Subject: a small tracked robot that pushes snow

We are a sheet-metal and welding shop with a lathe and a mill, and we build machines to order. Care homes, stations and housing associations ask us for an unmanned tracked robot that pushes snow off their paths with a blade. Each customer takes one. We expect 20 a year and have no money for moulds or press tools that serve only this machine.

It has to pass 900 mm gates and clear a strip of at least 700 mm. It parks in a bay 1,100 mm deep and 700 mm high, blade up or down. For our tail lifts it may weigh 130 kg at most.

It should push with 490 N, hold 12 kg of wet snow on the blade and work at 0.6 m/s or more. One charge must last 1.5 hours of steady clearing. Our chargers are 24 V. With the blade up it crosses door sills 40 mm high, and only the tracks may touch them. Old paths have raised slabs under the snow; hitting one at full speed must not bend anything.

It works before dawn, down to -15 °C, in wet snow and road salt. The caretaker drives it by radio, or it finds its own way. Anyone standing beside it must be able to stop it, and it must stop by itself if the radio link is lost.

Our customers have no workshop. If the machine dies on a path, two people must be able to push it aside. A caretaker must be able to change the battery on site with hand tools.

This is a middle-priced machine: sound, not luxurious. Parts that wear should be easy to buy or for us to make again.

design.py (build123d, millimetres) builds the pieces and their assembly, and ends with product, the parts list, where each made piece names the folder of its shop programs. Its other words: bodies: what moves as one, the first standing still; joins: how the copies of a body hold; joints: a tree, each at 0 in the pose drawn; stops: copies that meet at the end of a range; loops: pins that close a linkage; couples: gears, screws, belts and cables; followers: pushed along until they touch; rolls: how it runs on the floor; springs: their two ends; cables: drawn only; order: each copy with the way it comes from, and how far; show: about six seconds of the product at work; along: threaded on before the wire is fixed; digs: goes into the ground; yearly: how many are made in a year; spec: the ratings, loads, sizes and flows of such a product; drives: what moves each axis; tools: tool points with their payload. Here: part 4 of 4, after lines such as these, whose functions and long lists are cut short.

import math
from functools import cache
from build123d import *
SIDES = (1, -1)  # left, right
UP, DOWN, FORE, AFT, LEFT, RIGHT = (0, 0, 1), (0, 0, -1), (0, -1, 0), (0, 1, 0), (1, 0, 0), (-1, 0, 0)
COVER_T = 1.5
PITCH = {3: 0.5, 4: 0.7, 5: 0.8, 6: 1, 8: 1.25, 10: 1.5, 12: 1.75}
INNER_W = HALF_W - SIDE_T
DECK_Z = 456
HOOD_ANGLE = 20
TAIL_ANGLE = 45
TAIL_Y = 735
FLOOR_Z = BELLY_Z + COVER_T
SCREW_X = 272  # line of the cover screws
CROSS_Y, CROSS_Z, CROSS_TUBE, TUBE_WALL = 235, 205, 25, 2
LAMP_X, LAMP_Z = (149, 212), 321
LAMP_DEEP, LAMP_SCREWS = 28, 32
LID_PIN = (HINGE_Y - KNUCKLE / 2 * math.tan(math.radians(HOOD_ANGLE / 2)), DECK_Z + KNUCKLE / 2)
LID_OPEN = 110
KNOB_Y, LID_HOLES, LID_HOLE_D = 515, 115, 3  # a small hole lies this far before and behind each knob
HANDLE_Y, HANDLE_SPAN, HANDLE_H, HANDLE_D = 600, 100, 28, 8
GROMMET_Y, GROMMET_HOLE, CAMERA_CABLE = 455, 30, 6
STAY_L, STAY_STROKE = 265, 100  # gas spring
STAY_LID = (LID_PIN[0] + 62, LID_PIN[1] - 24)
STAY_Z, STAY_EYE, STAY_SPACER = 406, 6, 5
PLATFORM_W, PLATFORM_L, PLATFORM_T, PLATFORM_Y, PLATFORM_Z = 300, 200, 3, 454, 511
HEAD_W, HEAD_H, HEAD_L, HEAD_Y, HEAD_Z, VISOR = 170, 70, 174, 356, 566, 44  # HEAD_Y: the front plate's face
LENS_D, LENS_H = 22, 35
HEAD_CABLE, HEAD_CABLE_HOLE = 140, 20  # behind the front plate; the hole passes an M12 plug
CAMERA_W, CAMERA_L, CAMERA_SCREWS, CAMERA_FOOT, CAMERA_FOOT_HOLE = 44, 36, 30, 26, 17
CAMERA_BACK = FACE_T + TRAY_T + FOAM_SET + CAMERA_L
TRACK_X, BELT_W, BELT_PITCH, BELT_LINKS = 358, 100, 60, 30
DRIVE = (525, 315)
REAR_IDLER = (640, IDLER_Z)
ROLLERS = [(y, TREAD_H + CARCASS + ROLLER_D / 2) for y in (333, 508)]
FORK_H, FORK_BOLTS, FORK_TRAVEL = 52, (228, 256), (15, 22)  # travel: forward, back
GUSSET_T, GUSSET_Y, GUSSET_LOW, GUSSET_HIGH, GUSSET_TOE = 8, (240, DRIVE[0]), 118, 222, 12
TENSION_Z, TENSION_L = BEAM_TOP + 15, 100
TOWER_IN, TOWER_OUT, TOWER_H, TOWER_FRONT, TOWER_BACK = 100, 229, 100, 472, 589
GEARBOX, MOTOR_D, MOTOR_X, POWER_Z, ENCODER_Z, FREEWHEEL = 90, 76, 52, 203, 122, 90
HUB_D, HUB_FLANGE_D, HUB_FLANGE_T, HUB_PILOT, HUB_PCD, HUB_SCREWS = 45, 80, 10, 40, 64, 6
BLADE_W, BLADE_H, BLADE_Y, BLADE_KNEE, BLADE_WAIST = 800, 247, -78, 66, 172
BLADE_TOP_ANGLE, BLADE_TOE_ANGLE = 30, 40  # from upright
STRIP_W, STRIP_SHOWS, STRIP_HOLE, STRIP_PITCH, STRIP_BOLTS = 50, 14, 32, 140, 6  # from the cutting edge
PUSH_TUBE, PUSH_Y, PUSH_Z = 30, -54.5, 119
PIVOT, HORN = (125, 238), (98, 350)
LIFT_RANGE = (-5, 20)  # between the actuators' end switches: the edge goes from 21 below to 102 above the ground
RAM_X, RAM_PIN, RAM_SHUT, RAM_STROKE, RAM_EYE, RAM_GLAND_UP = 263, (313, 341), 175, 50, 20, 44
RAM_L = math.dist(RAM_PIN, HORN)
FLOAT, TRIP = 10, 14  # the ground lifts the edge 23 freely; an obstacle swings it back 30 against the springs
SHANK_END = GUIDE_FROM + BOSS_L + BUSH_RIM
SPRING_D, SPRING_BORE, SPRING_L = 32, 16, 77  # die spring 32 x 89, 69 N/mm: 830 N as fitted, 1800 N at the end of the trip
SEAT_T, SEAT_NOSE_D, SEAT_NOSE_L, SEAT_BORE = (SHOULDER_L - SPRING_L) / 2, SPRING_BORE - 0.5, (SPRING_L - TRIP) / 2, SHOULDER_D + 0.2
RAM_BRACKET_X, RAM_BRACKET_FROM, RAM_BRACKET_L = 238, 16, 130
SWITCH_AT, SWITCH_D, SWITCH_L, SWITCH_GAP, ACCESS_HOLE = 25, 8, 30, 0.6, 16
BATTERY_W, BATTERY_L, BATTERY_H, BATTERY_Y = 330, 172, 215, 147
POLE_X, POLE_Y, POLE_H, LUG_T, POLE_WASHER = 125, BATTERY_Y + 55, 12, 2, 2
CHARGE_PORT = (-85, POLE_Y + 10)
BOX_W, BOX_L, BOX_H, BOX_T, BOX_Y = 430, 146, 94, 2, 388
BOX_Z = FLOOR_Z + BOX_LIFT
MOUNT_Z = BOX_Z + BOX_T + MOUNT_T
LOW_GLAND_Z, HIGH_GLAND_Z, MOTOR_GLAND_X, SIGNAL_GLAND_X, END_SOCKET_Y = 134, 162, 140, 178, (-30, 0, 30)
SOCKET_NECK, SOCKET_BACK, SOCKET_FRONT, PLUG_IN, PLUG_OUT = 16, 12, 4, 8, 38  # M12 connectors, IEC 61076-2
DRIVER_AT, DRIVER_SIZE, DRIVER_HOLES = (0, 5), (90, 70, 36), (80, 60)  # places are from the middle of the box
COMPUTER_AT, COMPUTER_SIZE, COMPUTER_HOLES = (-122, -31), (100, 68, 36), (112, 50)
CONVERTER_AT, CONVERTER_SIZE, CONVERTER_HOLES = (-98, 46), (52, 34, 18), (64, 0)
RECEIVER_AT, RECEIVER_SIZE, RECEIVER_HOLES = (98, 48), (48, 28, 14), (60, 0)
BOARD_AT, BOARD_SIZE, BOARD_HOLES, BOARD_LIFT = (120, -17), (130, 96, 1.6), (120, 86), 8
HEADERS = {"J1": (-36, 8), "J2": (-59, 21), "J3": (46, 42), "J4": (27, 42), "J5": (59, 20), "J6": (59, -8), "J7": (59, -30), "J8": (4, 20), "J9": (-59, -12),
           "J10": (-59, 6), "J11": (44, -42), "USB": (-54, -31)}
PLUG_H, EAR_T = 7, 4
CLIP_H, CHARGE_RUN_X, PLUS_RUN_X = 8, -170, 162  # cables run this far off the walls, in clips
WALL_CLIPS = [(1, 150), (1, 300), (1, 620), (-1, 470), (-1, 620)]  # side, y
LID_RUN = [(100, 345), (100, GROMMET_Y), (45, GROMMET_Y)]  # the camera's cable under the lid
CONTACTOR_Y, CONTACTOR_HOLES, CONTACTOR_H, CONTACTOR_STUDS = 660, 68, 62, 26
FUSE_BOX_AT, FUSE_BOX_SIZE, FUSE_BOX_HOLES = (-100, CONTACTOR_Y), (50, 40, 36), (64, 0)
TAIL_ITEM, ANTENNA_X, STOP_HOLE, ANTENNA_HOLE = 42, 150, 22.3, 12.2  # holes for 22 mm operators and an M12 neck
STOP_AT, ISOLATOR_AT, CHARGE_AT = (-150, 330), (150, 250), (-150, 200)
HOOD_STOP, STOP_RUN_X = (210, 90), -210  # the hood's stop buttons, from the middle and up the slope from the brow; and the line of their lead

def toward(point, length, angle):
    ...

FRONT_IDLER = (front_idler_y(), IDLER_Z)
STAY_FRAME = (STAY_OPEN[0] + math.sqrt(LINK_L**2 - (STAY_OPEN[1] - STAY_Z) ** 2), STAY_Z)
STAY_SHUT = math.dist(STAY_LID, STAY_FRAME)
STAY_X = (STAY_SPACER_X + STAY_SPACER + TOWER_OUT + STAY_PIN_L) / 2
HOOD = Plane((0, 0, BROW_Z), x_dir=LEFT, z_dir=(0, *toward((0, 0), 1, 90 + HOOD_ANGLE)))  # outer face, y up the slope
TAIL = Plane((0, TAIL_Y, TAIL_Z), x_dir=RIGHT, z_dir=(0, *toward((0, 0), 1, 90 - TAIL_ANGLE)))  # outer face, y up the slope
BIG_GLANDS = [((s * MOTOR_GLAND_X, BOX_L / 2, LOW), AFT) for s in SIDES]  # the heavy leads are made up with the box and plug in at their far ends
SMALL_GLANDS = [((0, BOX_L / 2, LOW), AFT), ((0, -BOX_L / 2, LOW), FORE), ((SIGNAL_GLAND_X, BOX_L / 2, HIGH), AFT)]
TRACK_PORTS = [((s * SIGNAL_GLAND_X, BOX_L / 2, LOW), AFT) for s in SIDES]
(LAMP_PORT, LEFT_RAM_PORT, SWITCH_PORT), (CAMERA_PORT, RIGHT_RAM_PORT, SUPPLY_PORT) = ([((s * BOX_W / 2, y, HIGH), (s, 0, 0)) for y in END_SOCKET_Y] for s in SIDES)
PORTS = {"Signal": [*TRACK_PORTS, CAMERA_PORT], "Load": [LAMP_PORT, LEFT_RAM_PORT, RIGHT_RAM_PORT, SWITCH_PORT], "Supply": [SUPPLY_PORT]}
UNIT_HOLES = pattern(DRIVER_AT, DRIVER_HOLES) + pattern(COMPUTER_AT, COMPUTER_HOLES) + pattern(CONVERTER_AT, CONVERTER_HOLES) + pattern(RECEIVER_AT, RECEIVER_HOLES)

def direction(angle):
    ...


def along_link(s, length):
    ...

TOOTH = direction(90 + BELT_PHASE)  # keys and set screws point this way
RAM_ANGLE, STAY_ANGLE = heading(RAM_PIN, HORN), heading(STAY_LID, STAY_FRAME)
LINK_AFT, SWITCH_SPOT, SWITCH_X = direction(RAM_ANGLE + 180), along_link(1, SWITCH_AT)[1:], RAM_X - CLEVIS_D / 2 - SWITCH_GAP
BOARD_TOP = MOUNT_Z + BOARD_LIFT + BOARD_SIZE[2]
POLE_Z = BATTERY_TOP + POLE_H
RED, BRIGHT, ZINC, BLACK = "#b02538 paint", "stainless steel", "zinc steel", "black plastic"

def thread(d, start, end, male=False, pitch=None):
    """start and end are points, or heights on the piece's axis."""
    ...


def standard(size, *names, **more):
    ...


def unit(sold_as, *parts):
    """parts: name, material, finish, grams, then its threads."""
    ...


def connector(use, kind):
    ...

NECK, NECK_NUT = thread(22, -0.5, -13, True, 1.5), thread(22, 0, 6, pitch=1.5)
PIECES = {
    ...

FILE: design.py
    **unit("bow handle 8 x 100, M4, stainless steel", ("Handle", "stainless steel 304", BRIGHT, 52, *[thread(4, (s * HANDLE_SPAN / 2, 0, 0), (s * HANDLE_SPAN / 2, 0, 10)) for s in SIDES])),
    **standard("split sealing grommet 30 for a 6 mm cable and 1.5 mm sheet", "Deck grommet", material="rubber EPDM", finish="black rubber", grams=5),
    **standard("split sealing grommet 20 for a 6 mm cable and 2 mm sheet", "Head grommet", material="rubber EPDM", finish="black rubber", grams=2.5),
    **standard("blind grommet 16 for 2.5 mm sheet", "Wall plug", material="rubber EPDM", finish="#b02538 rubber", grams=1.8),
    **standard("push-on rubber boot for an M8 terminal", "Pole boot", material="rubber EPDM", finish="black rubber", grams=5),
    **standard("self-adhesive glide pad 30 x 2, nylon", "Glide pad", material="pa6", finish=BLACK, grams=1.6),
    **standard("self-adhesive cable clip 20 x 20, for cable to 9 mm", "Wall clip", "Beam clip", "Lid clip", "Hood clip", material="pa6", finish=BLACK, grams=1.6),
    **unit("LED work lamp 24 V 6 W, 52 x 24, IP67", ("Lamp lens", "PC", "white plastic", 7),
           ("Lamp", "aluminium", "black paint", 55, *[thread(4, (s * LAMP_SCREWS / 2, 0, 0), (s * LAMP_SCREWS / 2, 0, 10)) for s in SIDES])),
    **unit("depth camera 12 V 5 W with heated window, IP67", ("Camera", "aluminium", "dark grey paint", 140, *[thread(3, (s * CAMERA_SCREWS / 2, 0, 0), (s * CAMERA_SCREWS / 2, 0, 8)) for s in SIDES])),
    **unit("LiFePO4 battery 24 V 50 Ah with protection board (BMS, 100 A), thermistor, heater and fused charge port, IP65",
           ("Battery", "ABS", BLACK, 12000, *[thread(8, (s * POLE_X, POLE_Y - BATTERY_Y, BATTERY_H + POLE_H), (s * POLE_X, POLE_Y - BATTERY_Y, BATTERY_H + POLE_H - 16)) for s in SIDES])),
    **unit("battery terminal fuse 80 A 58 V with holder", ("Main fuse", "copper", "red plastic", 60)),
    **unit("cable lug 16 mm2, M8", ("Cable lug", "copper", "tin", 9)),
    **unit("sealed contactor 24 V coil, 150 A", ("Contactor", "pa6", BLACK, 350)),
    **unit("sealed junction box with two blade fuses 10 A, IP67", ("Fuse box", "pa6", BLACK, 70)),
    **unit("emergency stop switch for a 22 mm hole, 2 NC, IP65, with plug-in terminals", ("Stop button", "pa6", "yellow plastic", 14, NECK), ("Stop button head", "pa6", "red plastic", 14),
           ("Stop button nut", "pa6", "grey plastic", 4, NECK_NUT), ("Stop button contacts", "pa6", "grey plastic", 28)),
    **unit("battery isolator switch 22 mm, 48 V 100 A, with terminal cover, IP66", ("Isolator", "pa6", "red plastic", 35, NECK), ("Isolator nut", "pa6", "grey plastic", 4, NECK_NUT), ("Isolator contacts", "pa6", BLACK, 140)),
    **unit("charge socket 22 mm, 2 poles, 20 A, with cap, IP67", ("Charge socket", "pa6", BLACK, 30, NECK), ("Charge socket nut", "pa6", BLACK, 4, NECK_NUT)),
    **unit("puck antenna for GNSS and 2.4 GHz, M12 neck", ("Antenna", "ASA", BLACK, 55, thread(12, -0.5, -14, True, 1)), ("Antenna nut", "brass", "nickel", 4, thread(12, 0, 4, pitch=1))),
    **unit("nylon gland M20 x 1.5 with lock nut, for cable 7 to 13 mm", ("Big gland", "pa6", "light grey plastic", 10, thread(20, 0, -8, True, 1.5)), ("Big gland nut", "pa6", "light grey plastic", 2, thread(20, 0, 6, pitch=1.5))),
    **unit("nylon gland M16 x 1.5 with lock nut, for cable 4.5 to 10 mm", ("Small gland", "pa6", "light grey plastic", 6, thread(16, 0, -8, True, 1.5)), ("Small gland nut", "pa6", "light grey plastic", 1.3, thread(16, 0, 5, pitch=1.5))),
    **connector("Signal", "A-coded, 8 pins, 2 A"),
    **connector("Load", "A-coded, 5 pins, 4 A"),
    **connector("Supply", "L-coded, 5 pins, 16 A"),
    **unit("dual motor driver 24 V, 2 x 32 A, 64 A peak, regenerative", ("Motor driver", "aluminium", "black paint", 230)),
    **unit("fanless computer 12 V 15 W with inertial unit", ("Computer", "aluminium", "dark grey paint", 330)),
    **unit("DC converter 24 V to 12 V 5 A, potted", ("Converter", "aluminium", "aluminium", 70)),
    **unit("radio and GNSS receiver 5 V with a fail-safe stop relay and a start relay, 3 A each", ("Receiver", "ABS", BLACK, 30)),
}


def each(name, count, k=0):
    """The k-th lot of so many copies; lot 0 is on the left, lot 1 on the right."""
    return [f"{name}-{k * count + i + 1}" for i in range(count)]


def one(name, k=0):
    return f"{name}-{k + 1}"


def put(copies, way=UP, travel=40, **more):
    return {"put": [copies] if isinstance(copies, str) else copies, "from": way, "travel": travel, **more}


def thread_in(copies, *path):
    return {"put": [copies] if isinstance(copies, str) else copies, "path": path}


def group(name, *steps):
    return {"group": name, "steps": steps}


def joined(how, base, *copies):
    return [[copy, base, how] for copy in copies]


def scaled(way, length):
    return tuple(length * v for v in way)


def against(way):
    return scaled(way, -1)


def wall_clips(s):
    return [one("Wall clip", n) for n, (side, _) in enumerate(WALL_CLIPS) if side == s]


def hinge(name, on, spot, x=0, **more):
    return {"name": name, "type": "hinge", "on": on, "moves": name, "at": (x, *spot), "axis": LEFT, **more}


HOOD_UP, TAIL_UP, TOE_OUT = direction(90 + HOOD_ANGLE), direction(90 - TAIL_ANGLE), direction(180 - BLADE_TOE_ANGLE)
HANDS = list(enumerate(zip(SIDES, ("left", "right"))))
KNOB_OUT, TENSION_OUT = 12 * 360, FORK_TRAVEL[1] / PITCH[12] * 360  # degrees
bodies, joins, joints, loops, couples, drives, stops, followers, springs, wheels = {"frame": []}, [], [], [], [], [], [], [], [], []

bodies["lid"] = [one(name) for name in ("Deck lid", "Lid gasket", "Handle", "Deck grommet", "Stay pin", "Stay screw", "Stay spacer", "Stay nut", "Platform", "Head tray", "Head grommet",
                                        "Head face", "Lens gasket", "Camera", "Camera bracket", "Head cover")]
for count, names in ((2, ("Hinge moving leaf", "Lid rib", "Lid clip", "Stay washer", "Handle screw", "Head support", "Support screw", "Tray screw", "Face nut", "Face screw", "Camera screw", "Bracket nut", "Bracket screw", "Cover screw")),
                     (4, ("Lid hinge nut", "Lid hinge screw", "Post washer", "Platform post", "Post screw", "Platform washer", "Platform screw"))):
    bodies["lid"] += [copy for name in names for copy in each(name, count)]
bodies["blade"] = [copy for count, names in ((1, ("Blade skin", "Push beam", "Wear strip")), (4, ("Skid washer", "Skid bolt", "Skid nut")), (STRIP_BOLTS, ("Strip screw", "Strip nut")),
                                             (2, ("Blade end", "Blade rib", "Blade arm", "Skid", "Pivot pin", "Pivot clip", "Ram stud", "Stud washer", "Stud screw", "Stud clip"))) for name in names for copy in each(name, count)]
bodies["stay tube"], bodies["stay rod"], bodies["check link"] = ["Gas spring tube-1"], ["Gas spring rod-1"], ["Check link-1"]
joints += [
    hinge("blade", "frame", PIVOT, axis=RIGHT, range=LIFT_RANGE, holds_by=("Actuator-1", "Actuator rod-1")),
    hinge("lid", "frame", LID_PIN, range=(0, LID_OPEN), after={"left knob": KNOB_OUT, "right knob": KNOB_OUT}, holds_by=("Gas spring tube-1", "Gas spring rod-1")),
    hinge("stay tube", "lid", STAY_LID, STAY_X),
    hinge("check link", "lid", STAY_LID, TOWER_OUT),
    {"name": "stay rod", "type": "slide", "on": "stay tube", "moves": "stay rod", "at": (STAY_X, *STAY_FRAME), "axis": direction(STAY_ANGLE), "range": (STAY_L - STAY_STROKE - STAY_SHUT, STAY_L - STAY_SHUT)},
]
loops += [{"between": ("frame", "stay rod"), "at": (STAY_X, *STAY_FRAME), "axis": LEFT},
          {"between": ("check link", "frame"), "type": "slot", "at": (TOWER_OUT, *STAY_FRAME), "axis": LEFT, "along": direction(STAY_ANGLE)}]
stops += [{"joint": "lid", "at": LID_OPEN, "between": ("Check link-1", "Stay pin-2")}]

# Seams are MIG welds, TIG on the box; the towers are welded on a mandrel; lamp brackets, lid ribs and floor ribs are spot welded
joins += joined("weld", "Floor pan-1", *each("Floor rib", 3)) + joined("press", "Floor pan-1", *each("Sill nut", 2), *each("Contactor nut", 2), *each("Box nut", 4), *each("Fuse box nut", 2))
joins += joined("weld", "Drive beam-1", "Drive tower left-1", "Drive tower right-1")
joins += joined("weld", "Front panel-1", *each("Lamp bracket", 2)) + joined("weld", "Deck lid-1", *each("Lid rib", 2))
joins += joined("stake", "Floor pan-1", *each("Chin rivet", 6))
joins += joined("weld", "Gutter-1", *each("Down pipe", 2), *each("Hinge seat", 2)) + joined("weld", "Floor pan-1", *each("Down pipe", 2), *each("Tow eye", 4))
joins += joined("weld", "Electronics box-1", *each("Box end", 2)) + joined("press", "Electronics box-1", *each("Box stud", 4))
joins += joined("press", "Deck lid-1", *each("Lid hinge nut", 4))
joins += joined("press", "Head tray-1", *each("Face nut", 2), *each("Bracket nut", 2))
joins += joined("glue", "Deck lid-1", "Lid gasket-1") + joined("glue", "Head tray-1", "Lens gasket-1") + joined("glue", "Battery bar-1", "Battery pad-1") + joined("glue", "Box lid-1", "Box gasket-1")
joins += joined("glue", "Drive beam-1", *each("Beam clip", 3)) + joined("glue", "Deck lid-1", *each("Lid clip", 2)) + joined("glue", "Hood-1", "Hood clip-1")
joins += joined("weld", "Blade skin-1", *each("Blade end", 2), *each("Blade rib", 2), *each("Blade arm", 2)) + joined("weld", "Push beam-1", *each("Blade rib", 2), *each("Blade arm", 2))

for k, (s, hand) in HANDS:
    wall = f"Side plate {hand}-1"
    joins += joined("weld", wall, "Floor pan-1", "Cross tube-1", "Drive beam-1", "Gutter-1", one("Ram bracket", k), one("Pivot boss", k), *each("Tow eye", 2, k))
    joins += joined("weld", f"Drive tower {hand}-1", one("Tower floor", k)) + joined("weld", one("Ram bracket", k), one("Ram guide", k)) + joined("press", one("Hinge seat", k), *each("Hood hinge nut", 2, k))
    joins += joined("press", wall, *each("Hood bolt nut", 2, k), *each("Rear nut", 2, k), one("Hood screw nut", k), one("Knob nut", k), one("Tail nut", k))
    joins += joined("stake", wall, *each("Side rivet", 3, k)) + joined("glue", wall, *wall_clips(s), one("Glide pad", k))
    joins += joined("weld", one("Beam top", k), *each("Beam cheek", 2, k), *each("Gusset", 2, k)) + [[*pair, "weld"] for pair in zip(each("Gusset", 2, k), each("Track foot", 2, k))]
    joins += joined("weld", one("Fork bridge", k), *each("Fork cheek", 2, k)) + joined("weld", one("Beam floor", k), *each("Beam cheek", 2, k))
    joins += joined("press", one("Pivot boss", k), *each("Pivot bush", 2, k)) + joined("press", one("Ram guide", k), *each("Ram bush", 2, k)) + joined("press", one("Pole bolt", k), one("Pole boot", k))
    joins += joined("press", one("Bearing housing", k), one("Shaft seal", k)) + joined("press", one("Drive shaft", k), *each("Drive bearing inner", 2, k))

    sprocket = f"{hand} sprocket"
    bodies[sprocket] = [one(name, k) for name in ("Gearmotor shaft", "Coupling spider", "Drive shaft", "Coupling key", "Hub key", "Seal sleeve", "Sprocket hub", "Sprocket", "End cap", "End bolt")]
    bodies[sprocket] += [copy for name in ("Coupling hub", "Coupling screw", "Drive bearing inner") for copy in each(name, 2, k)] + each("Sprocket screw", HUB_SCREWS, k)
    joints.append(hinge(sprocket, "frame", DRIVE, s * TRACK_X))
    drives.append({"joint": sprocket, "by": (one("Gearmotor", k), one("Gearmotor shaft", k)), "rated": 30, "peak": 60, "speed": 498, "brake": True})
    bodies[f"{hand} freewheel"] = [one("Freewheel lever", k)]
    joints.append({"name": f"{hand} freewheel", "type": "hinge", "on": "frame", "moves": f"{hand} freewheel", "at": (s * MOTOR_X, *DRIVE), "axis": UP, "range": (0, FREEWHEEL),
                   "holds_by": (one("Gearmotor", k), one("Freewheel lever", k))})
    fork, tensioner = f"{hand} fork", f"{hand} tensioner"
    bodies[fork] = [one(name, k) for name in ("Fork bridge", "Front axle bolt", "Front axle nut")] + each("Idler bearing inner", 2, 2 * k)
    bodies[fork] += [copy for name in ("Fork cheek", "Fork spacer", "Fork bolt", "Fork nut", "Fork sleeve") for copy in each(name, 2, k)] + each("Fork washer", 4, k)
    bodies[tensioner] = [one("Tension bolt", k)]
    joints += [  # from taut to slack; the slots also leave 15 forward, for a belt that has stretched
        {"name": tensioner, "type": "screw", "on": "frame", "moves": tensioner, "at": (s * TRACK_X, GUSSET_Y[0], TENSION_Z), "axis": AFT, "pitch": PITCH[12], "range": (0, TENSION_OUT)},
        {"name": fork, "type": "slide", "on": "frame", "moves": fork, "at": (s * TRACK_X, *FRONT_IDLER), "axis": AFT, "range": (0, FORK_TRAVEL[1]), "after": {tensioner: TENSION_OUT},
         "holds_by": (one("Fork washer", 4 * k), one("Beam cheek", 3 * k))},
    ]
    for name, kind, n, spot, sleeves in (("front idler", "Idler", 2 * k, FRONT_IDLER, each("Fork sleeve", 2, k)), ("rear idler", "Idler", 2 * k + 1, REAR_IDLER, each("Idler sleeve", 2, k)),
                                         ("front roller", "Roller", 2 * k, ROLLERS[0], each("Roller sleeve", 2, 2 * k)), ("rear roller", "Roller", 2 * k + 1, ROLLERS[1], each("Roller sleeve", 2, 2 * k + 1))):
        bodies[f"{hand} {name}"] = [one(kind, n), *each(f"{kind} bearing outer", 2, n)]
        joints.append(hinge(f"{hand} {name}", fork if spot == FRONT_IDLER else "frame", spot, s * TRACK_X))
        joins += joined("press", one(kind, n), *each(f"{kind} bearing outer", 2, n)) + [[*pair, "press"] for pair in zip(sleeves, each(f"{kind} bearing inner", 2, n))]
        couples.append({"follows": f"{hand} {name}", "drive": sprocket, "between": (one(kind, n), one("Sprocket", k)), "belt": one("Track belt", k)})
        wheels.append((f"{hand} {name}", kind, n, sleeves))

    link, seat, ram, rod, knob = (f"{hand} {name}" for name in ("link", "seat", "ram", "rod", "knob"))
    bodies[link] = [one(name, k) for name in ("Ram clevis", "Ram screw", "Trip spring", "Ram pin", "Ram pin clip")] + [one("Spring seat", 2 * k + 1)]
    bodies[seat] = [one("Spring seat", 2 * k)]
    bodies[ram], bodies[rod], bodies[knob] = [one("Actuator", k)], [one("Actuator rod", k)], [one("Star knob", k), one("Star knob stud", k)]
    joints += [
        {"name": seat, "type": "slide", "on": "frame", "moves": seat, "at": along_link(s, SHANK_END), "axis": LINK_AFT, "range": (0, FLOAT)},
        {"name": link, "type": "slide", "on": seat, "moves": link, "at": along_link(s, 0), "axis": LINK_AFT, "range": (-TRIP, 0)},
        hinge(ram, link, RAM_PIN, s * RAM_X),
        {"name": rod, "type": "slide", "on": ram, "moves": rod, "at": (s * RAM_X, *HORN), "axis": direction(RAM_ANGLE), "range": (RAM_SHUT - RAM_L, RAM_SHUT + RAM_STROKE - RAM_L)},
        {"name": knob, "type": "screw", "on": "frame", "moves": knob, "at": (s * SCREW_X, KNOB_Y, DECK_Z), "axis": UP, "pitch": PITCH[6], "range": (0, KNOB_OUT), "comes_out": True},
    ]
    followers += [{"joint": seat, "between": (one("Spring seat", 2 * k), one("Ram bush", 2 * k + 1)), "toward": -1},  # by the blade's weight
                  {"joint": link, "between": (one("Ram clevis", k), one("Spring seat", 2 * k)), "toward": 1}]  # by the trip spring
    springs.append({"copy": one("Trip spring", k), "from": (seat, along_link(s, SHANK_END + SEAT_T)), "to": (link, along_link(s, SHANK_END + SEAT_T + SPRING_L))})
    stops += [{"joint": seat, "at": FLOAT, "between": (one("Ram clevis", k), one("Ram bush", 2 * k))}, {"joint": link, "at": -TRIP, "between": each("Spring seat", 2, k)}]
    loops.append({"between": ("blade", rod), "at": (s * RAM_X, *HORN), "axis": LEFT})
    drives.append({"joint": rod, "by": (one("Actuator", k), one("Actuator rod", k)), "rated": 1500, "peak": 1800, "speed": 8, "brake": True})


def wheel_steps(name, kind, n, sleeves):
    """Each bearing takes its sleeve with the inner ring on the anvil, and then goes into the wheel by its outer ring."""
    halves, steps = [], [put(one(kind, n))]
    for outer, inner, sleeve, way in zip(each(f"{kind} bearing outer", 2, n), each(f"{kind} bearing inner", 2, n), sleeves, (LEFT, RIGHT)):
        half = f"{name} bearing {len(halves) + 1}"
        halves.append(group(half, put([outer, inner]), put(sleeve, way)))
        steps.append(put(f"@{half}", way))
    return [*halves, group(name, *steps)]


def crawler_steps(k, s, hand):
    """The track frame with its wheels, built on the bench."""
    out, back, cheeks = (s, 0, 0), (-s, 0, 0), each("Fork cheek", 2, k)
    return [
        *[step for wheel in wheels[4 * k:4 * k + 4] for step in wheel_steps(*wheel)],
        group(f"{hand} fork", put(cheeks[1]), put(each("Fork spacer", 2, k), LEFT, 50), put(one("Fork bridge", k), LEFT, 50), put(cheeks[0], LEFT),
              put(f"@{hand} front idler", FORE, 200), put(one("Front axle bolt", k), out, 80), put(one("Front axle nut", k), back)),
        group(f"{hand} crawler", put(one("Beam top", k)), put(one("Beam cheek", 2 * k), LEFT), put(one("Beam cheek", 2 * k + 1), RIGHT), put(one("Beam floor", k), DOWN),
              put(each("Gusset", 2, k), UP, 60), put(each("Track foot", 2, k), back),
              put(f"@{hand} front roller", DOWN, 150), put(f"@{hand} rear roller", DOWN, 150), put(f"@{hand} rear idler", AFT, 200),
              put(each("Axle bolt", 3, k), out, 80), put(each("Axle nut", 3, k), back, 60),
              put(f"@{hand} fork", FORE, 150), put(each("Fork washer", 2, 2 * k), out), put(each("Fork bolt", 2, k), out, 90),
              thread_in(each("Fork washer", 2, 2 * k + 1), (-20 * s, 0, 0), (0, 0, -100)), thread_in(each("Fork nut", 2, k), (-16 * s, 0, 0), (0, 0, -100)),
              put(one("Tension nut", 2 * k), UP, 100), put(one("Tension nut", 2 * k + 1), UP, 100), thread_in(one("Tension bolt", k), (0, TENSION_L + 10, 0), (0, 0, 100))),
    ]


def wall_steps(k, s, hand):
    back = (-s, 0, 0)
    return group(f"{hand} wall", put(f"Side plate {hand}-1"), put(one("Pivot boss", k), back, 60),
                 group(f"{hand} bracket", put(one("Ram bracket", k)), put(one("Ram guide", k), (s, 0, 0), 60)), put(f"@{hand} bracket", back, 60),
                 *[thread_in(copies, scaled(way, 5), (-60 * s, 0, 0)) for copies, way in (
                     ([*each("Hood bolt nut", 2, k), one("Hood screw nut", k)], against(HOOD_UP)), (one("Knob nut", k), DOWN), (one("Tail nut", k), against(TAIL_UP)), (each("Rear nut", 2, k), FORE))])


def link_steps(k, s, hand):
    """The last turns of the shoulder screw preload the spring."""
    fore, seats = against(LINK_AFT), each("Spring seat", 2, k)
    return [
        thread_in(one("Ram bush", 2 * k), scaled(fore, 35), (-30 * s, 0, 0), (0, 0, 200)), thread_in(one("Ram bush", 2 * k + 1), scaled(LINK_AFT, 104), (0, 0, 60), (-90 * s, 0, 0), (0, 0, 200)),
        thread_in(one("Ram clevis", k), scaled(fore, 52), (-45 * s, 0, 0), (0, 0, 45), (0, 70, 0), (0, 0, 150)),
        group(f"{hand} spring pack", put(one("Ram screw", k)), put(seats[1], fore, 120), put(one("Trip spring", k), fore, 120), put(seats[0], fore, 60)),
        thread_in(f"@{hand} spring pack", scaled(LINK_AFT, 100), (0, 0, -95), (-40 * s, 0, 0), (0, 300, 0)),
    ]


def drive_steps(k, s, hand):
    """The shaft is built into its housing on the bench, and plugs into the gearmotor's coupling."""
    out, back, hubs, screws = (s, 0, 0), (-s, 0, 0), each("Coupling hub", 2, k), each("Coupling screw", 2, k)
    bearings = [[one(f"Drive bearing {part}", n) for part in ("outer", "inner")] for n in (2 * k, 2 * k + 1)]
    nuts = each("Housing nut", 4, k)
    return [
        group(f"{hand} gearmotor", put([one("Gearmotor", k), one("Gearmotor shaft", k), one("Freewheel lever", k)]), put(hubs[0], out, 60), put(screws[0], TOOTH, 60), put(one("Coupling spider", k), out)),
        thread_in(f"@{hand} gearmotor", (-3.7 * s, 0, 0), (0, 0, 400)),
        thread_in(each("Gearmotor screw", 4, k), (20 * s, 0, 0), (0, -130, 0), (0, 0, 300)),
        group(f"{hand} shaft", put(one("Drive shaft", k)), put(bearings[0], back, 100), put(bearings[1], out, 100)),
        group(f"{hand} housing", put(one("Bearing housing", k)), put(f"@{hand} shaft", out, 180), put(one("Circlip", k), out, 80), put(one("Shaft seal", k), out, 80), put(one("Seal sleeve", k), out, 80),
              put([one("Coupling key", k), one("Hub key", k)], TOOTH), put(hubs[1], back, 60), put(screws[1], TOOTH, 60)),
        put(f"@{hand} housing", out, 200), put(each("Housing bolt", 4, k), out, 60),
        thread_in(nuts[::2], (-16 * s, 0, 0), (0, 0, 10), (-14 * s, 0, 0), (0, 0, 300)), thread_in(nuts[1::2], (-16 * s, 0, 0), (0, 0, -50), (-30 * s, 0, 0), (0, 300, 0)),
        put(one("Coupling guard", k), UP, 300), put(each("Guard screw", 2, k), UP, 150),
    ]


def track_steps(k, s, hand):
    """The crawler goes on to the chassis, then the sprocket, then the belt."""
    out, ways_in = (s, 0, 0), (((-45 * s, 0, 0), (0, -60, 0), (-35 * s, 0, 0), (0, 0, 400)), ((-30 * s, 0, 0), (0, 150, 0), (-80 * s, 0, 0), (0, 0, 400)))
    return [
        put(f"@{hand} crawler", out, 150), put(each("Foot bolt", 4, k), out, 120),
        *[thread_in(each(name, 2, 2 * k + n), *way) for name in ("Foot washer", "Foot nut", "Low foot washer", "Low foot bolt") for n, way in enumerate(ways_in)],
        thread_in(each("Low foot nut", 4, k), (16 * s, 0, 0), (0, 0, 110), (150 * s, 0, 0)),
        group(f"{hand} sprocket", put(one("Sprocket hub", k)), put(one("Sprocket", k), out), put(each("Sprocket screw", HUB_SCREWS, k), out)),
        put(f"@{hand} sprocket", out, 60), put(one("End cap", k), out), put(one("End bolt", k), out),
        {"put": [one("Track belt", k)], "in_place": "wound"},  # an endless belt, worked on over the slackened idler and the sprocket
    ]


def bush_steps(k, s, hand):
    return [put(one("Pivot bush", 2 * k), (s, 0, 0)), thread_in(one("Pivot bush", 2 * k + 1), (-40 * s, 0, 0), (0, 0, 250)), put(one("Glide pad", k), (s, 0, 0))]


def ram_steps(k, s, hand):
    """With the blade in place: its pin, the stud, then the actuator, which goes on to the stud and swings up into the clevis."""
    out = (s, 0, 0)
    return [
        put(one("Pivot pin", k), out, 70), thread_in(one("Pivot clip", k), (0, 0, 25), (-30 * s, 0, 0), (0, 0, 250)),
        thread_in(one("Ram stud", k), (-50 * s, 0, 0), (0, 0, 150)), put(one("Stud washer", k), out), put(one("Stud screw", k), out),
        {**thread_in([one("Actuator", k), one("Actuator rod", k)], (-38 * s, 0, 0), (0, -78, 10), (0, 0, 250)), "turn": {"at": (s * RAM_X, *HORN), "axis": RIGHT, "angle": 6.8}},
        thread_in(one("Stud clip", k), (0, 0, 20), (-30 * s, 0, 0), (0, 0, 150)),
        put(one("Ram pin", k), out, 60), thread_in(one("Ram pin clip", k), (0, 0, 18), (-30 * s, 0, 0), (0, 0, 150)), put(one("Wall plug", k), out),
    ]


def panel_steps(body, behind, way):
    return [put(body, way, 60), *[put(copy, against(way), 60) for copy in behind]]


def by_side(steps):
    return [step for k, (s, hand) in HANDS for step in steps(k, s, hand)]


order = [
    # Chassis weldment
    *[wall_steps(k, s, hand) for k, (s, hand) in HANDS],
    group("floor", put("Floor pan-1"), put(each("Sill nut", 2), FORE, 20), put(each("Contactor nut", 2) + each("Box nut", 4) + each("Fuse box nut", 2), DOWN), put(each("Floor rib", 3), UP, 200)),
    group("towers", put("Drive beam-1"), put(["Drive tower left-1", "Drive tower right-1"], FORE), put(each("Tower floor", 2), DOWN)),
    put("@right wall"), put("@floor", LEFT, 60), put("@towers", LEFT, 60), put("Cross tube-1", LEFT, 60), put("Gutter-1", LEFT, 60), put("@left wall", LEFT, 60),
    put(each("Down pipe", 2), UP, 360), put(each("Tow eye", 4), DOWN),
    *by_side(lambda k, s, hand: [group(f"{hand} hinge seat", put(one("Hinge seat", k)), put(each("Hood hinge nut", 2, k), against(HOOD_UP), 50)), put(f"@{hand} hinge seat", UP, 60)]),
    *by_side(link_steps),

    # Electronics
    *[thread_in(wall_clips(s), (-60 * s, 0, 0), (0, 900, 0)) for s in SIDES], thread_in(each("Beam clip", 3), (0, 0, -5), (0, 200, 0)),
    group("mounting plate", put("Mounting plate-1"), put(["Motor driver-1", "Computer-1", "Converter-1", "Receiver-1"]), put(each("Unit screw", len(UNIT_HOLES)), UP, 60),
          put(each("Standoff", 4), UP, 60), put("Controller board-1", UP, 60), put(each("Board screw", 4), UP, 60)),
    group("box", put("Electronics box-1"), put(each("Box stud", 4), DOWN), put("Box end-1", LEFT), put("Box end-2", RIGHT), put("@mounting plate", UP, 120), put(each("Box post", 4), UP, 120),
          *[step for name, places in (("Big gland", BIG_GLANDS), ("Small gland", SMALL_GLANDS), *[(f"{use} socket", ports) for use, ports in PORTS.items()]) for n, (_, way) in enumerate(places)
            for step in (put(one(name, n), way), thread_in(one(f"{name} nut", n), scaled(way, -7 if "gland" in name else -SOCKET_BACK), (0, 0, 100)))]),
    thread_in("@box", (0, 0, 45), (0, 500, 0)), put(each("Box screw", 4), UP, 400),
    group("box lid", put("Box lid-1"), put("Box gasket-1", DOWN)), thread_in("@box lid", (0, 0, 20), (0, 500, 0)), put(each("Box lid seal", 4), UP, 300), put(each("Box lid screw", 4), UP, 300),
    *[thread_in(one(f"{use} plug", n), scaled(way, 14), (0, 0, 60), (0, 450, 0)) for use, ports in PORTS.items() for n, (_, way) in enumerate(ports)],
    put(["Contactor-1", "Fuse box-1"], UP, 400), put(each("Contactor screw", 2) + each("Fuse box screw", 2), UP, 400),

    # Drives, blade and crawlers
    *by_side(drive_steps), *by_side(bush_steps),
    thread_in("Ground switch nut-1", scaled(LINK_AFT, -22), (0, 0, 200)), thread_in("Ground switch-1", (-20, 0, 0), (0, 0, 200)), thread_in("Ground switch nut-2", (-30, 0, 0), (0, 0, 200)),
    group("blade frame", put("Push beam-1"), put(one("Blade rib", 0), LEFT, 220), put(one("Blade rib", 1), RIGHT, 220), put(one("Blade arm", 0), LEFT), put(one("Blade arm", 1), RIGHT)),
    group("blade", put("Blade skin-1"), put("@blade frame", AFT, 100), put(one("Blade end", 0), LEFT), put(one("Blade end", 1), RIGHT),
          put("Wear strip-1", TOE_OUT), put(each("Strip screw", STRIP_BOLTS), TOE_OUT), put(each("Strip nut", STRIP_BOLTS), against(TOE_OUT)),
          *by_side(lambda k, s, hand: [put(one("Skid", k), AFT, 120), put(each("Skid washer", 2, k), (s, 0, 0)), put(each("Skid bolt", 2, k), (s, 0, 0)), put(each("Skid nut", 2, k), (-s, 0, 0))])),
    group("front panel", put("Front panel-1"), put(each("Lamp bracket", 2), AFT), *[put([one("Lamp", n), one("Lamp lens", n)], FORE, 60) for n in range(4)], put(each("Lamp screw", 8), AFT)),
    put("@front panel", FORE, 60), put(each("Chin rivet", 6) + each("Side rivet", 6), FORE),
    put("@blade", FORE, 200), *by_side(ram_steps),
    *by_side(crawler_steps), *by_side(track_steps),

    # Covers
    group("rear panel", put("Rear panel-1"),
          *[step for n, way in enumerate((TAIL_UP, AFT)) for step in panel_steps([one("Stop button", n), one("Stop button head", n)], (one("Stop button nut", n), one("Stop button contacts", n)), way)],
          *panel_steps("Isolator-1", ("Isolator nut-1", "Isolator contacts-1"), AFT), *panel_steps("Charge socket-1", ("Charge socket nut-1",), AFT), *panel_steps("Antenna-1", ("Antenna nut-1",), TAIL_UP)),
    group("camera", put("Camera-1"), put("Camera bracket-1", AFT), put(each("Camera screw", 2), AFT)),
    group("head", put("Head tray-1"), put(each("Face nut", 2), AFT, 20), put(each("Bracket nut", 2), DOWN), put("Head grommet-1", DOWN), put("Lens gasket-1", AFT, 20),
          thread_in("@camera", (0, 12, 0), (0, 0, 100)), put(each("Bracket screw", 2), UP, 100), put("Head face-1", FORE), put(each("Face screw", 2), FORE)),
    group("platform", put("Platform-1"), put(each("Head support", 2)), put(each("Support screw", 2), DOWN), put("@head"), put(each("Tray screw", 2), UP, 100),
          put("Head cover-1", UP, 100), put(one("Cover screw", 0), LEFT), put(one("Cover screw", 1), RIGHT)),
    group("lid", put("Deck lid-1"), put(each("Lid rib", 2), DOWN), put(each("Lid hinge nut", 4), DOWN), put("Lid gasket-1", DOWN, 60), put(each("Lid clip", 2), DOWN), put("Deck grommet-1"),
          put("Handle-1"), put(each("Handle screw", 2), DOWN, 60), put(each("Post washer", 4)), put(each("Platform post", 4)), put(each("Post screw", 4), DOWN, 60),
          put("@platform"), put(each("Platform washer", 4)), put(each("Platform screw", 4)),
          *[put([one("Hinge fixed leaf", k), one("Hinge moving leaf", k)]) for k in (0, 1)], put(each("Lid hinge screw", 4)),
          put("Stay pin-1", LEFT), put("Check link-1", LEFT), put("Stay pin-2", RIGHT), put(each("Stay spacer", 2), LEFT), put(["Gas spring tube-1", "Gas spring rod-1"], LEFT),
          put("Stay washer-1", RIGHT), put("Stay screw-1", RIGHT), put("Stay washer-2", LEFT), put("Stay nut-1", LEFT)),
    put("@lid", UP, 100), put(each("Hood hinge screw", 4), HOOD_UP),
    *[thread_in(copy, (-35, 0, 0), (0, 300, 0)) for copy in ("Stay washer-3", "Stay screw-2")],
    *[thread_in(copy, (10, 0, 0), (0, 110, 0), (-40, 0, 0), (0, 200, 0)) for copy in ("Stay washer-4", "Stay nut-2")],
    thread_in("@rear panel", (0, 30, -30), (0, 150, 0)), put(each("Tail screw", 2), TAIL_UP), put(each("Rear screw", 6), AFT),
    *[put([one("Star knob", k), one("Star knob stud", k)]) for k in (0, 1)],

    # Battery and hood last: nothing else comes off to change it
    put(each("Battery post", 2), UP, 400), put(each("Battery post screw", 2), DOWN), put("Battery-1", UP, 400),
    group("battery bar", put("Battery bar-1"), put("Battery pad-1", DOWN)), put("@battery bar", UP, 200), put(each("Battery bar screw", 2), UP, 200),
    put(["Main fuse-1", "Cable lug-1"], UP, 200), *[put(each(name, 2), UP, 200) for name in ("Pole washer", "Pole bolt", "Pole boot")],
    group("hood", put("Hood-1"), put("Hood clip-1", against(HOOD_UP)),
          *[step for n in (2, 3) for step in panel_steps([one("Stop button", n), one("Stop button head", n)], (one("Stop button nut", n), one("Stop button contacts", n)), HOOD_UP)]),
    put("@hood", HOOD_UP, 100), put(each("Hood washer", 4), HOOD_UP), put(each("Hood bolt", 4) + each("Hood screw", 2), HOOD_UP),
]


def cable(d, finish, *corners, last="frame", bend=3.3):
    """Straight runs between the corners, bent to a radius of `bend` diameters. Its end lies on the body `last`."""
    points = [Vector(corner) for corner in corners]
    ways = [(b - a).normalized() for a, b in zip(points, points[1:])]
    through = [(points[0], ways[0])]
    for corner, before, after in zip(points[1:], ways, ways[1:]):
        tangent = bend * d * math.tan(math.radians(before.get_angle(after) / 2))
        through += [(corner - before * tangent, before), (corner + after * tangent, after)]
    through.append((points[-1], ways[-1]))
    return {"d": d, "finish": finish, "through": [("frame" if n < len(through) - 1 else last, tuple(point), tuple(way)) for n, (point, way) in enumerate(through)]}


def header(name, z=BOARD_TOP + PLUG_H):
    return BOARD_AT[0] + HEADERS[name][0], BOX_Y + BOARD_AT[1] + HEADERS[name][1], z


def on_tail(x, depth):
    return tuple(TAIL.from_local_coords((-x, TAIL_ITEM, -depth)))


def on_hood(x, up, depth):
    """Under the hood, so far up the slope from its stop buttons' line."""
    return tuple(HOOD.from_local_coords((x, HOOD_STOP[1] + up, -depth)))


def at_port(port, out):
    """On a socket's axis, so far outside the box's wall."""
    (x, y, z), way = port
    return tuple(Vector(x, BOX_Y + y, BOX_Z + z) + Vector(way) * out)


def behind(port):
    return at_port(port, -SOCKET_BACK)


def plug_end(port):
    return at_port(port, PLUG_OUT)


def ram_cable(s, hand, port):
    """From its plug up past the link's bracket, and forward to the actuator's gland."""
    wall, clear = s * WALL_RUN, s * (RAM_BRACKET_X - 10)
    return cable(6, JACKET, plug_end(port), (wall, MID_PORT, HIGH_GLAND_Z), (wall, MID_PORT, 215), (clear, MID_PORT, 290), (clear, MID_PORT, RAM_GLAND[1]),
                 (s * RAM_X, RAM_GLAND[0] + 28, RAM_GLAND[1]), (s * RAM_X, *RAM_GLAND), last=f"{hand} ram")


def lid_cable():
    """Box to camera: up the right wall, along the hinge line in a slack bight, and round the platform's rear edge."""
    y, back, under = FORE_PORT, PLATFORM_Y + PLATFORM_L / 2 + 26, DECK_Z - COVER_T - CLIP_H
    fixed = cable(CAMERA_CABLE, JACKET, plug_end(CAMERA_PORT), (-WALL_RUN, y, HIGH_GLAND_Z), (-WALL_RUN, y, 215), (-215, y, 300), (-215, y, STAY_Z), (-172, y, STAY_Z), (-172, y, STAY_Z - 22))
    moving = cable(CAMERA_CABLE, JACKET, (*LID_RUN[0], under - 22), *[(*spot, under) for spot in LID_RUN], (0, GROMMET_Y, under - 26), (0, GROMMET_Y, DECK_Z + 30),
                   (0, back, PLATFORM_Z - 20), (0, back, PLATFORM_Z + 20), (0, HEAD_Y + HEAD_CABLE, HEAD_Z - 21), (0, HEAD_Y + HEAD_CABLE, HEAD_Z + LENS_H), (0, HEAD_Y + CAMERA_BACK + 10, HEAD_Z + LENS_H))
    return {**fixed, "through": fixed["through"] + [("lid", point, way) for _, point, way in moving["through"]]}


PLUS, JACKET = "red rubber", "black rubber"
WALL_RUN, UNDER_TOWERS, LAMP_SOCKET_Y = INNER_W - CLIP_H, DRIVE[1] - TOWER_H / 2 - CLIP_H, COVER_T + LAMP_DEEP + 8
DRIVER_Y, STUD_Z, BLOCK_Y = BOX_Y + DRIVER_AT[1], FLOOR_Z + CONTACTOR_H + 8, TAIL_Y - 49
FORE_PORT, MID_PORT, AFT_PORT = (BOX_Y + y for y in END_SOCKET_Y)
LOW_LEAD, MID_LEAD, TOP_LEAD = MOUNT_Z + 42, MOUNT_Z + 50, MOUNT_Z + 72  # leads inside the box run at these heights
LAMP_ROW = sorted((s * x for s in SIDES for x in LAMP_X), reverse=True)
ANTENNA_LEAD = (RECEIVER_AT[0] - 4, BOX_Y + RECEIVER_AT[1] - 6)
FUSE_BOX_TOP = FLOOR_Z + FUSE_BOX_SIZE[2]
HOOD_LEAD = [(HOOD_STOP[0], 47), (HOOD_STOP[0], 70), (HOOD_STOP[0] - 35, 70), (120, COVER_T + CLIP_H)]  # half the lead between the hood's stop buttons: from the middle, and depth
RAM_GLAND = toward(toward(RAM_PIN, 4, RAM_ANGLE), RAM_GLAND_UP, RAM_ANGLE - 90)

# Rails
#   BAT 24 V, 80 A: battery (50 Ah, with its protection board) - terminal fuse - isolator - contactor; minus to the driver. 16 mm2.
#   RUN 24 V, 76 A peak: contactor - motor driver; and from its switched stud, through 10 A in the fuse box and J1, to the actuators' relays.
#     It is precharged from SAFE through 100 ohm. With the contactor open, braking current returns to the battery through a diode on the board, and a TVS clamps it.
#   LOGIC 24 V, 4 A: contactor's live stud - 10 A in the fuse box - J1 - 5 A on the board - 5 V regulator, lamps and converter.
#   The board's minus, 12.4 A at most: both pins of J10, 2 x 1.5 mm2, to the battery's minus terminal on the driver.
#   SAFE 24 V, 1.2 A: the fuse box's live fuse - all four stop buttons in series - J1 - 2 A on the board - the receiver's fail-safe relay - a self-holding relay - both brakes, and by J1 the contactor's coil.
#     A button, the radio stop, a lost radio link or the watchdog drops it without the processor, and it stays off until the start key of the radio is pressed.
#   12 V, 5 A: converter - computer - camera.  5 V, 1 A: controller, encoders, potentiometers, receiver.
# Loads
#   Track motors, 19 A rated and 38 A peak each: motor driver, 2 x 6 mm2; it is commanded from J2, which carries no supply current.
#   Brakes (0.5 A, spring-applied) and encoders: J3 left, J4 right.  Actuators, 3 A rated and 3.6 A peak each, with their potentiometers: J5 left, J6 right, 5 x 0.5 mm2.
#   The potentiometers keep both actuators in step. The blade is lowered until the ground switch at J11 closes, and raised until it opens and by 6 of stroke more, which takes up the float, so the tracks keep their load.
#   Lamps, 1 A in all: J7.  Receiver with its stop and start relays: J8.  Converter: J9.  Computer to controller: USB.  Charger, 15 A: rear socket - battery's charge port.
cables = [
    cable(9, PLUS, (POLE_X, POLE_Y + 46, POLE_Z + 10), (POLE_X, POLE_Y + 85, POLE_Z + 10), (PLUS_RUN_X, BOX_Y, UNDER_TOWERS), (PLUS_RUN_X, BLOCK_Y, UNDER_TOWERS)),
    cable(9, PLUS, (ISOLATOR_AT[0] - 12, BLOCK_Y, ISOLATOR_AT[1] - 12), (ISOLATOR_AT[0] - 12, BLOCK_Y - 48, ISOLATOR_AT[1] - 12), (90, CONTACTOR_Y + CONTACTOR_STUDS / 2, STUD_Z), (8, CONTACTOR_Y + CONTACTOR_STUDS / 2, STUD_Z)),
    cable(9, PLUS, (0, CONTACTOR_Y - CONTACTOR_STUDS / 2 - 8, STUD_Z), (0, CONTACTOR_Y - 45, STUD_Z), (0, CONTACTOR_Y - 90, LOW_GLAND_Z), (0, DRIVER_Y + DRIVER_SIZE[1] / 2, LOW_GLAND_Z)),
    cable(9, JACKET, (-POLE_X, POLE_Y + 28, POLE_Z + 4), (-POLE_X, CROSS_Y + 31, POLE_Z + 4), (0, CROSS_Y + 31, LOW_GLAND_Z), (0, DRIVER_Y - DRIVER_SIZE[1] / 2, LOW_GLAND_Z)),
    cable(8, JACKET, (CHARGE_AT[0], TAIL_Y - 30, CHARGE_AT[1]), (CHARGE_AT[0], BLOCK_Y - 4, CHARGE_AT[1]), (CHARGE_RUN_X, BLOCK_Y - 48, UNDER_TOWERS), (CHARGE_RUN_X, BOX_Y - 40, UNDER_TOWERS),
          (CHARGE_PORT[0], CHARGE_PORT[1] + 70, POLE_Z + 30), (*CHARGE_PORT, POLE_Z + 30), (*CHARGE_PORT, POLE_Z)),
    *[cable(12, JACKET, (s * DRIVER_SIZE[0] / 2, DRIVER_Y + 12, LOW_GLAND_Z), (s * MOTOR_GLAND_X, DRIVER_Y + 12, LOW_GLAND_Z), (s * MOTOR_GLAND_X, DRIVE[0], LOW_GLAND_Z),
            (s * (TOWER_IN + 32), DRIVE[0], POWER_Z), (s * (TOWER_IN - 1), DRIVE[0], POWER_Z), bend=3) for s in SIDES],
    *[cable(6, JACKET, plug_end(port), (s * SIGNAL_GLAND_X, DRIVE[0], LOW_GLAND_Z), (s * (TOWER_IN + 20), DRIVE[0], ENCODER_Z), (s * (TOWER_IN - 1), DRIVE[0], ENCODER_Z)) for s, port in zip(SIDES, TRACK_PORTS)],
    ram_cable(1, "left", LEFT_RAM_PORT),
    ram_cable(-1, "right", RIGHT_RAM_PORT),
    cable(4, JACKET, plug_end(SWITCH_PORT), (WALL_RUN, AFT_PORT, HIGH_GLAND_Z), (WALL_RUN, AFT_PORT, 215), (195, AFT_PORT, 260), (195, *SWITCH_SPOT), (SWITCH_X - SWITCH_L, *SWITCH_SPOT)),
    cable(4.5, JACKET, plug_end(LAMP_PORT), (WALL_RUN, FORE_PORT, HIGH_GLAND_Z), (WALL_RUN, 90, HIGH_GLAND_Z), (LAMP_ROW[0] + 2.3, 75, LAMP_Z), (LAMP_ROW[0] + 2.3, LAMP_SOCKET_Y, LAMP_Z)),
    *[cable(4.5, JACKET, (a - 2.3, LAMP_SOCKET_Y, LAMP_Z), (a - 2.3, 56, LAMP_Z), (b + 2.3, 56, LAMP_Z), (b + 2.3, LAMP_SOCKET_Y, LAMP_Z)) for a, b in zip(LAMP_ROW, LAMP_ROW[1:])],
    cable(5, JACKET, (*ANTENNA_LEAD, MOUNT_Z + RECEIVER_SIZE[2]), (*ANTENNA_LEAD, HIGH_GLAND_Z), (SIGNAL_GLAND_X, ANTENNA_LEAD[1], HIGH_GLAND_Z), (SIGNAL_GLAND_X, 520, HIGH_GLAND_Z),
          (WALL_RUN, 590, HIGH_GLAND_Z), (WALL_RUN, CONTACTOR_Y - 5, HIGH_GLAND_Z), on_tail(ANTENNA_X, 52), on_tail(ANTENNA_X, 14)),
    cable(8, JACKET, plug_end(SUPPLY_PORT), (-WALL_RUN, AFT_PORT, HIGH_GLAND_Z), (-WALL_RUN, CONTACTOR_Y, HIGH_GLAND_Z),
          (-170, CONTACTOR_Y, FUSE_BOX_TOP - 12), (FUSE_BOX_AT[0] - FUSE_BOX_SIZE[0] / 2, CONTACTOR_Y, FUSE_BOX_TOP - 12)),
    *[cable(5, PLUS, (-8, y, STUD_Z), (FUSE_BOX_AT[0] + 12, y, STUD_Z), (FUSE_BOX_AT[0] + 12, y, FUSE_BOX_TOP)) for y in (CONTACTOR_Y + s * CONTACTOR_STUDS / 2 for s in SIDES)],
    cable(5, JACKET, (FUSE_BOX_AT[0] + FUSE_BOX_SIZE[0] / 2, CONTACTOR_Y, FUSE_BOX_TOP - 12), (-26, CONTACTOR_Y, FUSE_BOX_TOP - 12)),
    cable(5, JACKET, (FUSE_BOX_AT[0] - 12, CONTACTOR_Y, FUSE_BOX_TOP), (FUSE_BOX_AT[0] - 12, CONTACTOR_Y, CHARGE_AT[1]), (STOP_AT[0], CONTACTOR_Y, STOP_AT[1] - 8), (STOP_AT[0], TAIL_Y - 47, STOP_AT[1] - 8)),
    cable(5, JACKET, (STOP_AT[0], TAIL_Y - 47, STOP_AT[1] + 8), (STOP_AT[0], CONTACTOR_Y, STOP_AT[1] + 8), on_tail(0, 70), on_tail(0, 47)),
    cable(5, JACKET, (FUSE_BOX_AT[0] - 12, CONTACTOR_Y - 14, FUSE_BOX_TOP), (FUSE_BOX_AT[0] - 12, CONTACTOR_Y - 14, CHARGE_AT[1]), (STOP_RUN_X, CONTACTOR_Y - 14, CHARGE_AT[1]),
          (STOP_RUN_X, CONTACTOR_Y - 14, UNDER_TOWERS), (STOP_RUN_X, 50, UNDER_TOWERS), on_hood(STOP_RUN_X, -8, 70), on_hood(STOP_RUN_X, -8, 47)),  # slack enough to tip the hood up
    cable(5, JACKET, *[on_hood(-x, 8, depth) for x, depth in HOOD_LEAD], *[on_hood(x, 8, depth) for x, depth in HOOD_LEAD[::-1]]),
    lid_cable(),

    # Inside the box, each socket has a short lead to its header
    cable(4, JACKET, header("J3"), header("J3", LOW_LEAD), (SIGNAL_GLAND_X, BOX_Y + 48, LOW_GLAND_Z), behind(TRACK_PORTS[0])),
    cable(4, JACKET, header("J4"), header("J4", MID_LEAD), (-140, header("J4")[1], MID_LEAD), (-SIGNAL_GLAND_X, BOX_Y + 42, LOW_GLAND_Z), behind(TRACK_PORTS[1])),
    *[cable(4, JACKET, header(name), header(name, HIGH_GLAND_Z), behind(port)) for name, port in (("J5", LEFT_RAM_PORT), ("J7", LAMP_PORT))],
    cable(3, JACKET, header("J11"), header("J11", TOP_LEAD), (185, AFT_PORT, TOP_LEAD), (192, AFT_PORT, HIGH_GLAND_Z), behind(SWITCH_PORT)),
    cable(4, JACKET, header("J6"), header("J6", HIGH_GLAND_Z), (-100, MID_PORT, HIGH_GLAND_Z), behind(RIGHT_RAM_PORT)),
    cable(7, JACKET, header("J1"), header("J1", TOP_LEAD), (-100, AFT_PORT, TOP_LEAD), (-160, AFT_PORT, HIGH_GLAND_Z), behind(SUPPLY_PORT)),
    cable(CAMERA_CABLE, JACKET, (COMPUTER_AT[0] - 28, FORE_PORT, MOUNT_Z + COMPUTER_SIZE[2]), (COMPUTER_AT[0] - 28, FORE_PORT, HIGH_GLAND_Z), behind(CAMERA_PORT)),
    *[cable(d, JACKET, header(name), header(name, MOUNT_Z + 34), (DRIVER_SIZE[0] / 2 - 11, header(name)[1], MOUNT_Z + 34)) for name, d in (("J2", 3), ("J10", 5))],
    cable(5, JACKET, header("J8"), header("J8", LOW_LEAD), (RECEIVER_AT[0] + 14, BOX_Y + RECEIVER_AT[1], LOW_LEAD), (RECEIVER_AT[0] + 14, BOX_Y + RECEIVER_AT[1], MOUNT_Z + RECEIVER_SIZE[2])),
    cable(4.5, JACKET, header("J9"), header("J9", LOW_LEAD), (CONVERTER_AT[0] + 18, BOX_Y + CONVERTER_AT[1], LOW_LEAD), (CONVERTER_AT[0] + 18, BOX_Y + CONVERTER_AT[1], MOUNT_Z + CONVERTER_SIZE[2])),
    cable(4.5, JACKET, (CONVERTER_AT[0], BOX_Y + CONVERTER_AT[1] - CONVERTER_SIZE[1] / 2, MOUNT_Z + 10), (CONVERTER_AT[0], BOX_Y + COMPUTER_AT[1] + COMPUTER_SIZE[1] / 2, MOUNT_Z + 10)),
    cable(4, JACKET, header("USB"), (COMPUTER_AT[0] + COMPUTER_SIZE[0] / 2, *header("USB")[1:])),
]

product = {
    "name": "Yukizo tracked snow-pushing robot",
    "yearly": 20,
    "pieces": PIECES,
    "bodies": bodies,
    "joins": joins,
    "joints": joints,
    "loops": loops,
    "couples": couples,
    "stops": stops,
    "followers": followers,
    "springs": springs,
    "drives": drives,
    "rolls": {"along": FORE, "wheels": [(f"{hand} sprocket", one("Sprocket", k)) for k, (_, hand) in HANDS]},
    "digs": ["Wear strip-1", "Blade skin-1", *each("Blade end", 2), *each("Skid", 2)],
    "tools": [{"on": "Blade skin-1", "at": (0, BLADE_Y, PUSH_Z), "payload_kg": 12}],
    "cables": cables,
    "order": order,
    "show": [{"light": True, "seconds": 0.5}, {"move": {"roll": 600}, "seconds": 2}, {"move": {"blade": LIFT_RANGE[1]}, "seconds": 1}, {"move": {"roll": 0}, "seconds": 1.5}, {"move": {"blade": 0}, "seconds": 1}],
    "spec": {"grams": 100000, "volts": 24, "watts": 800, "run_hours": 1.5, "hot": {"Battery-1": 35},  # the mass is an estimate
             "loads": [{"on": "Blade skin-1", "newtons": 490, "way": AFT, "at": (0, BLADE_Y, PUSH_Z)}, *[{"joint": f"{hand} sprocket", "newton_metres": 60} for _, (_, hand) in HANDS],
                       *[{"joint": f"{hand} rod", "newtons": 1500} for _, (_, hand) in HANDS]]},
}
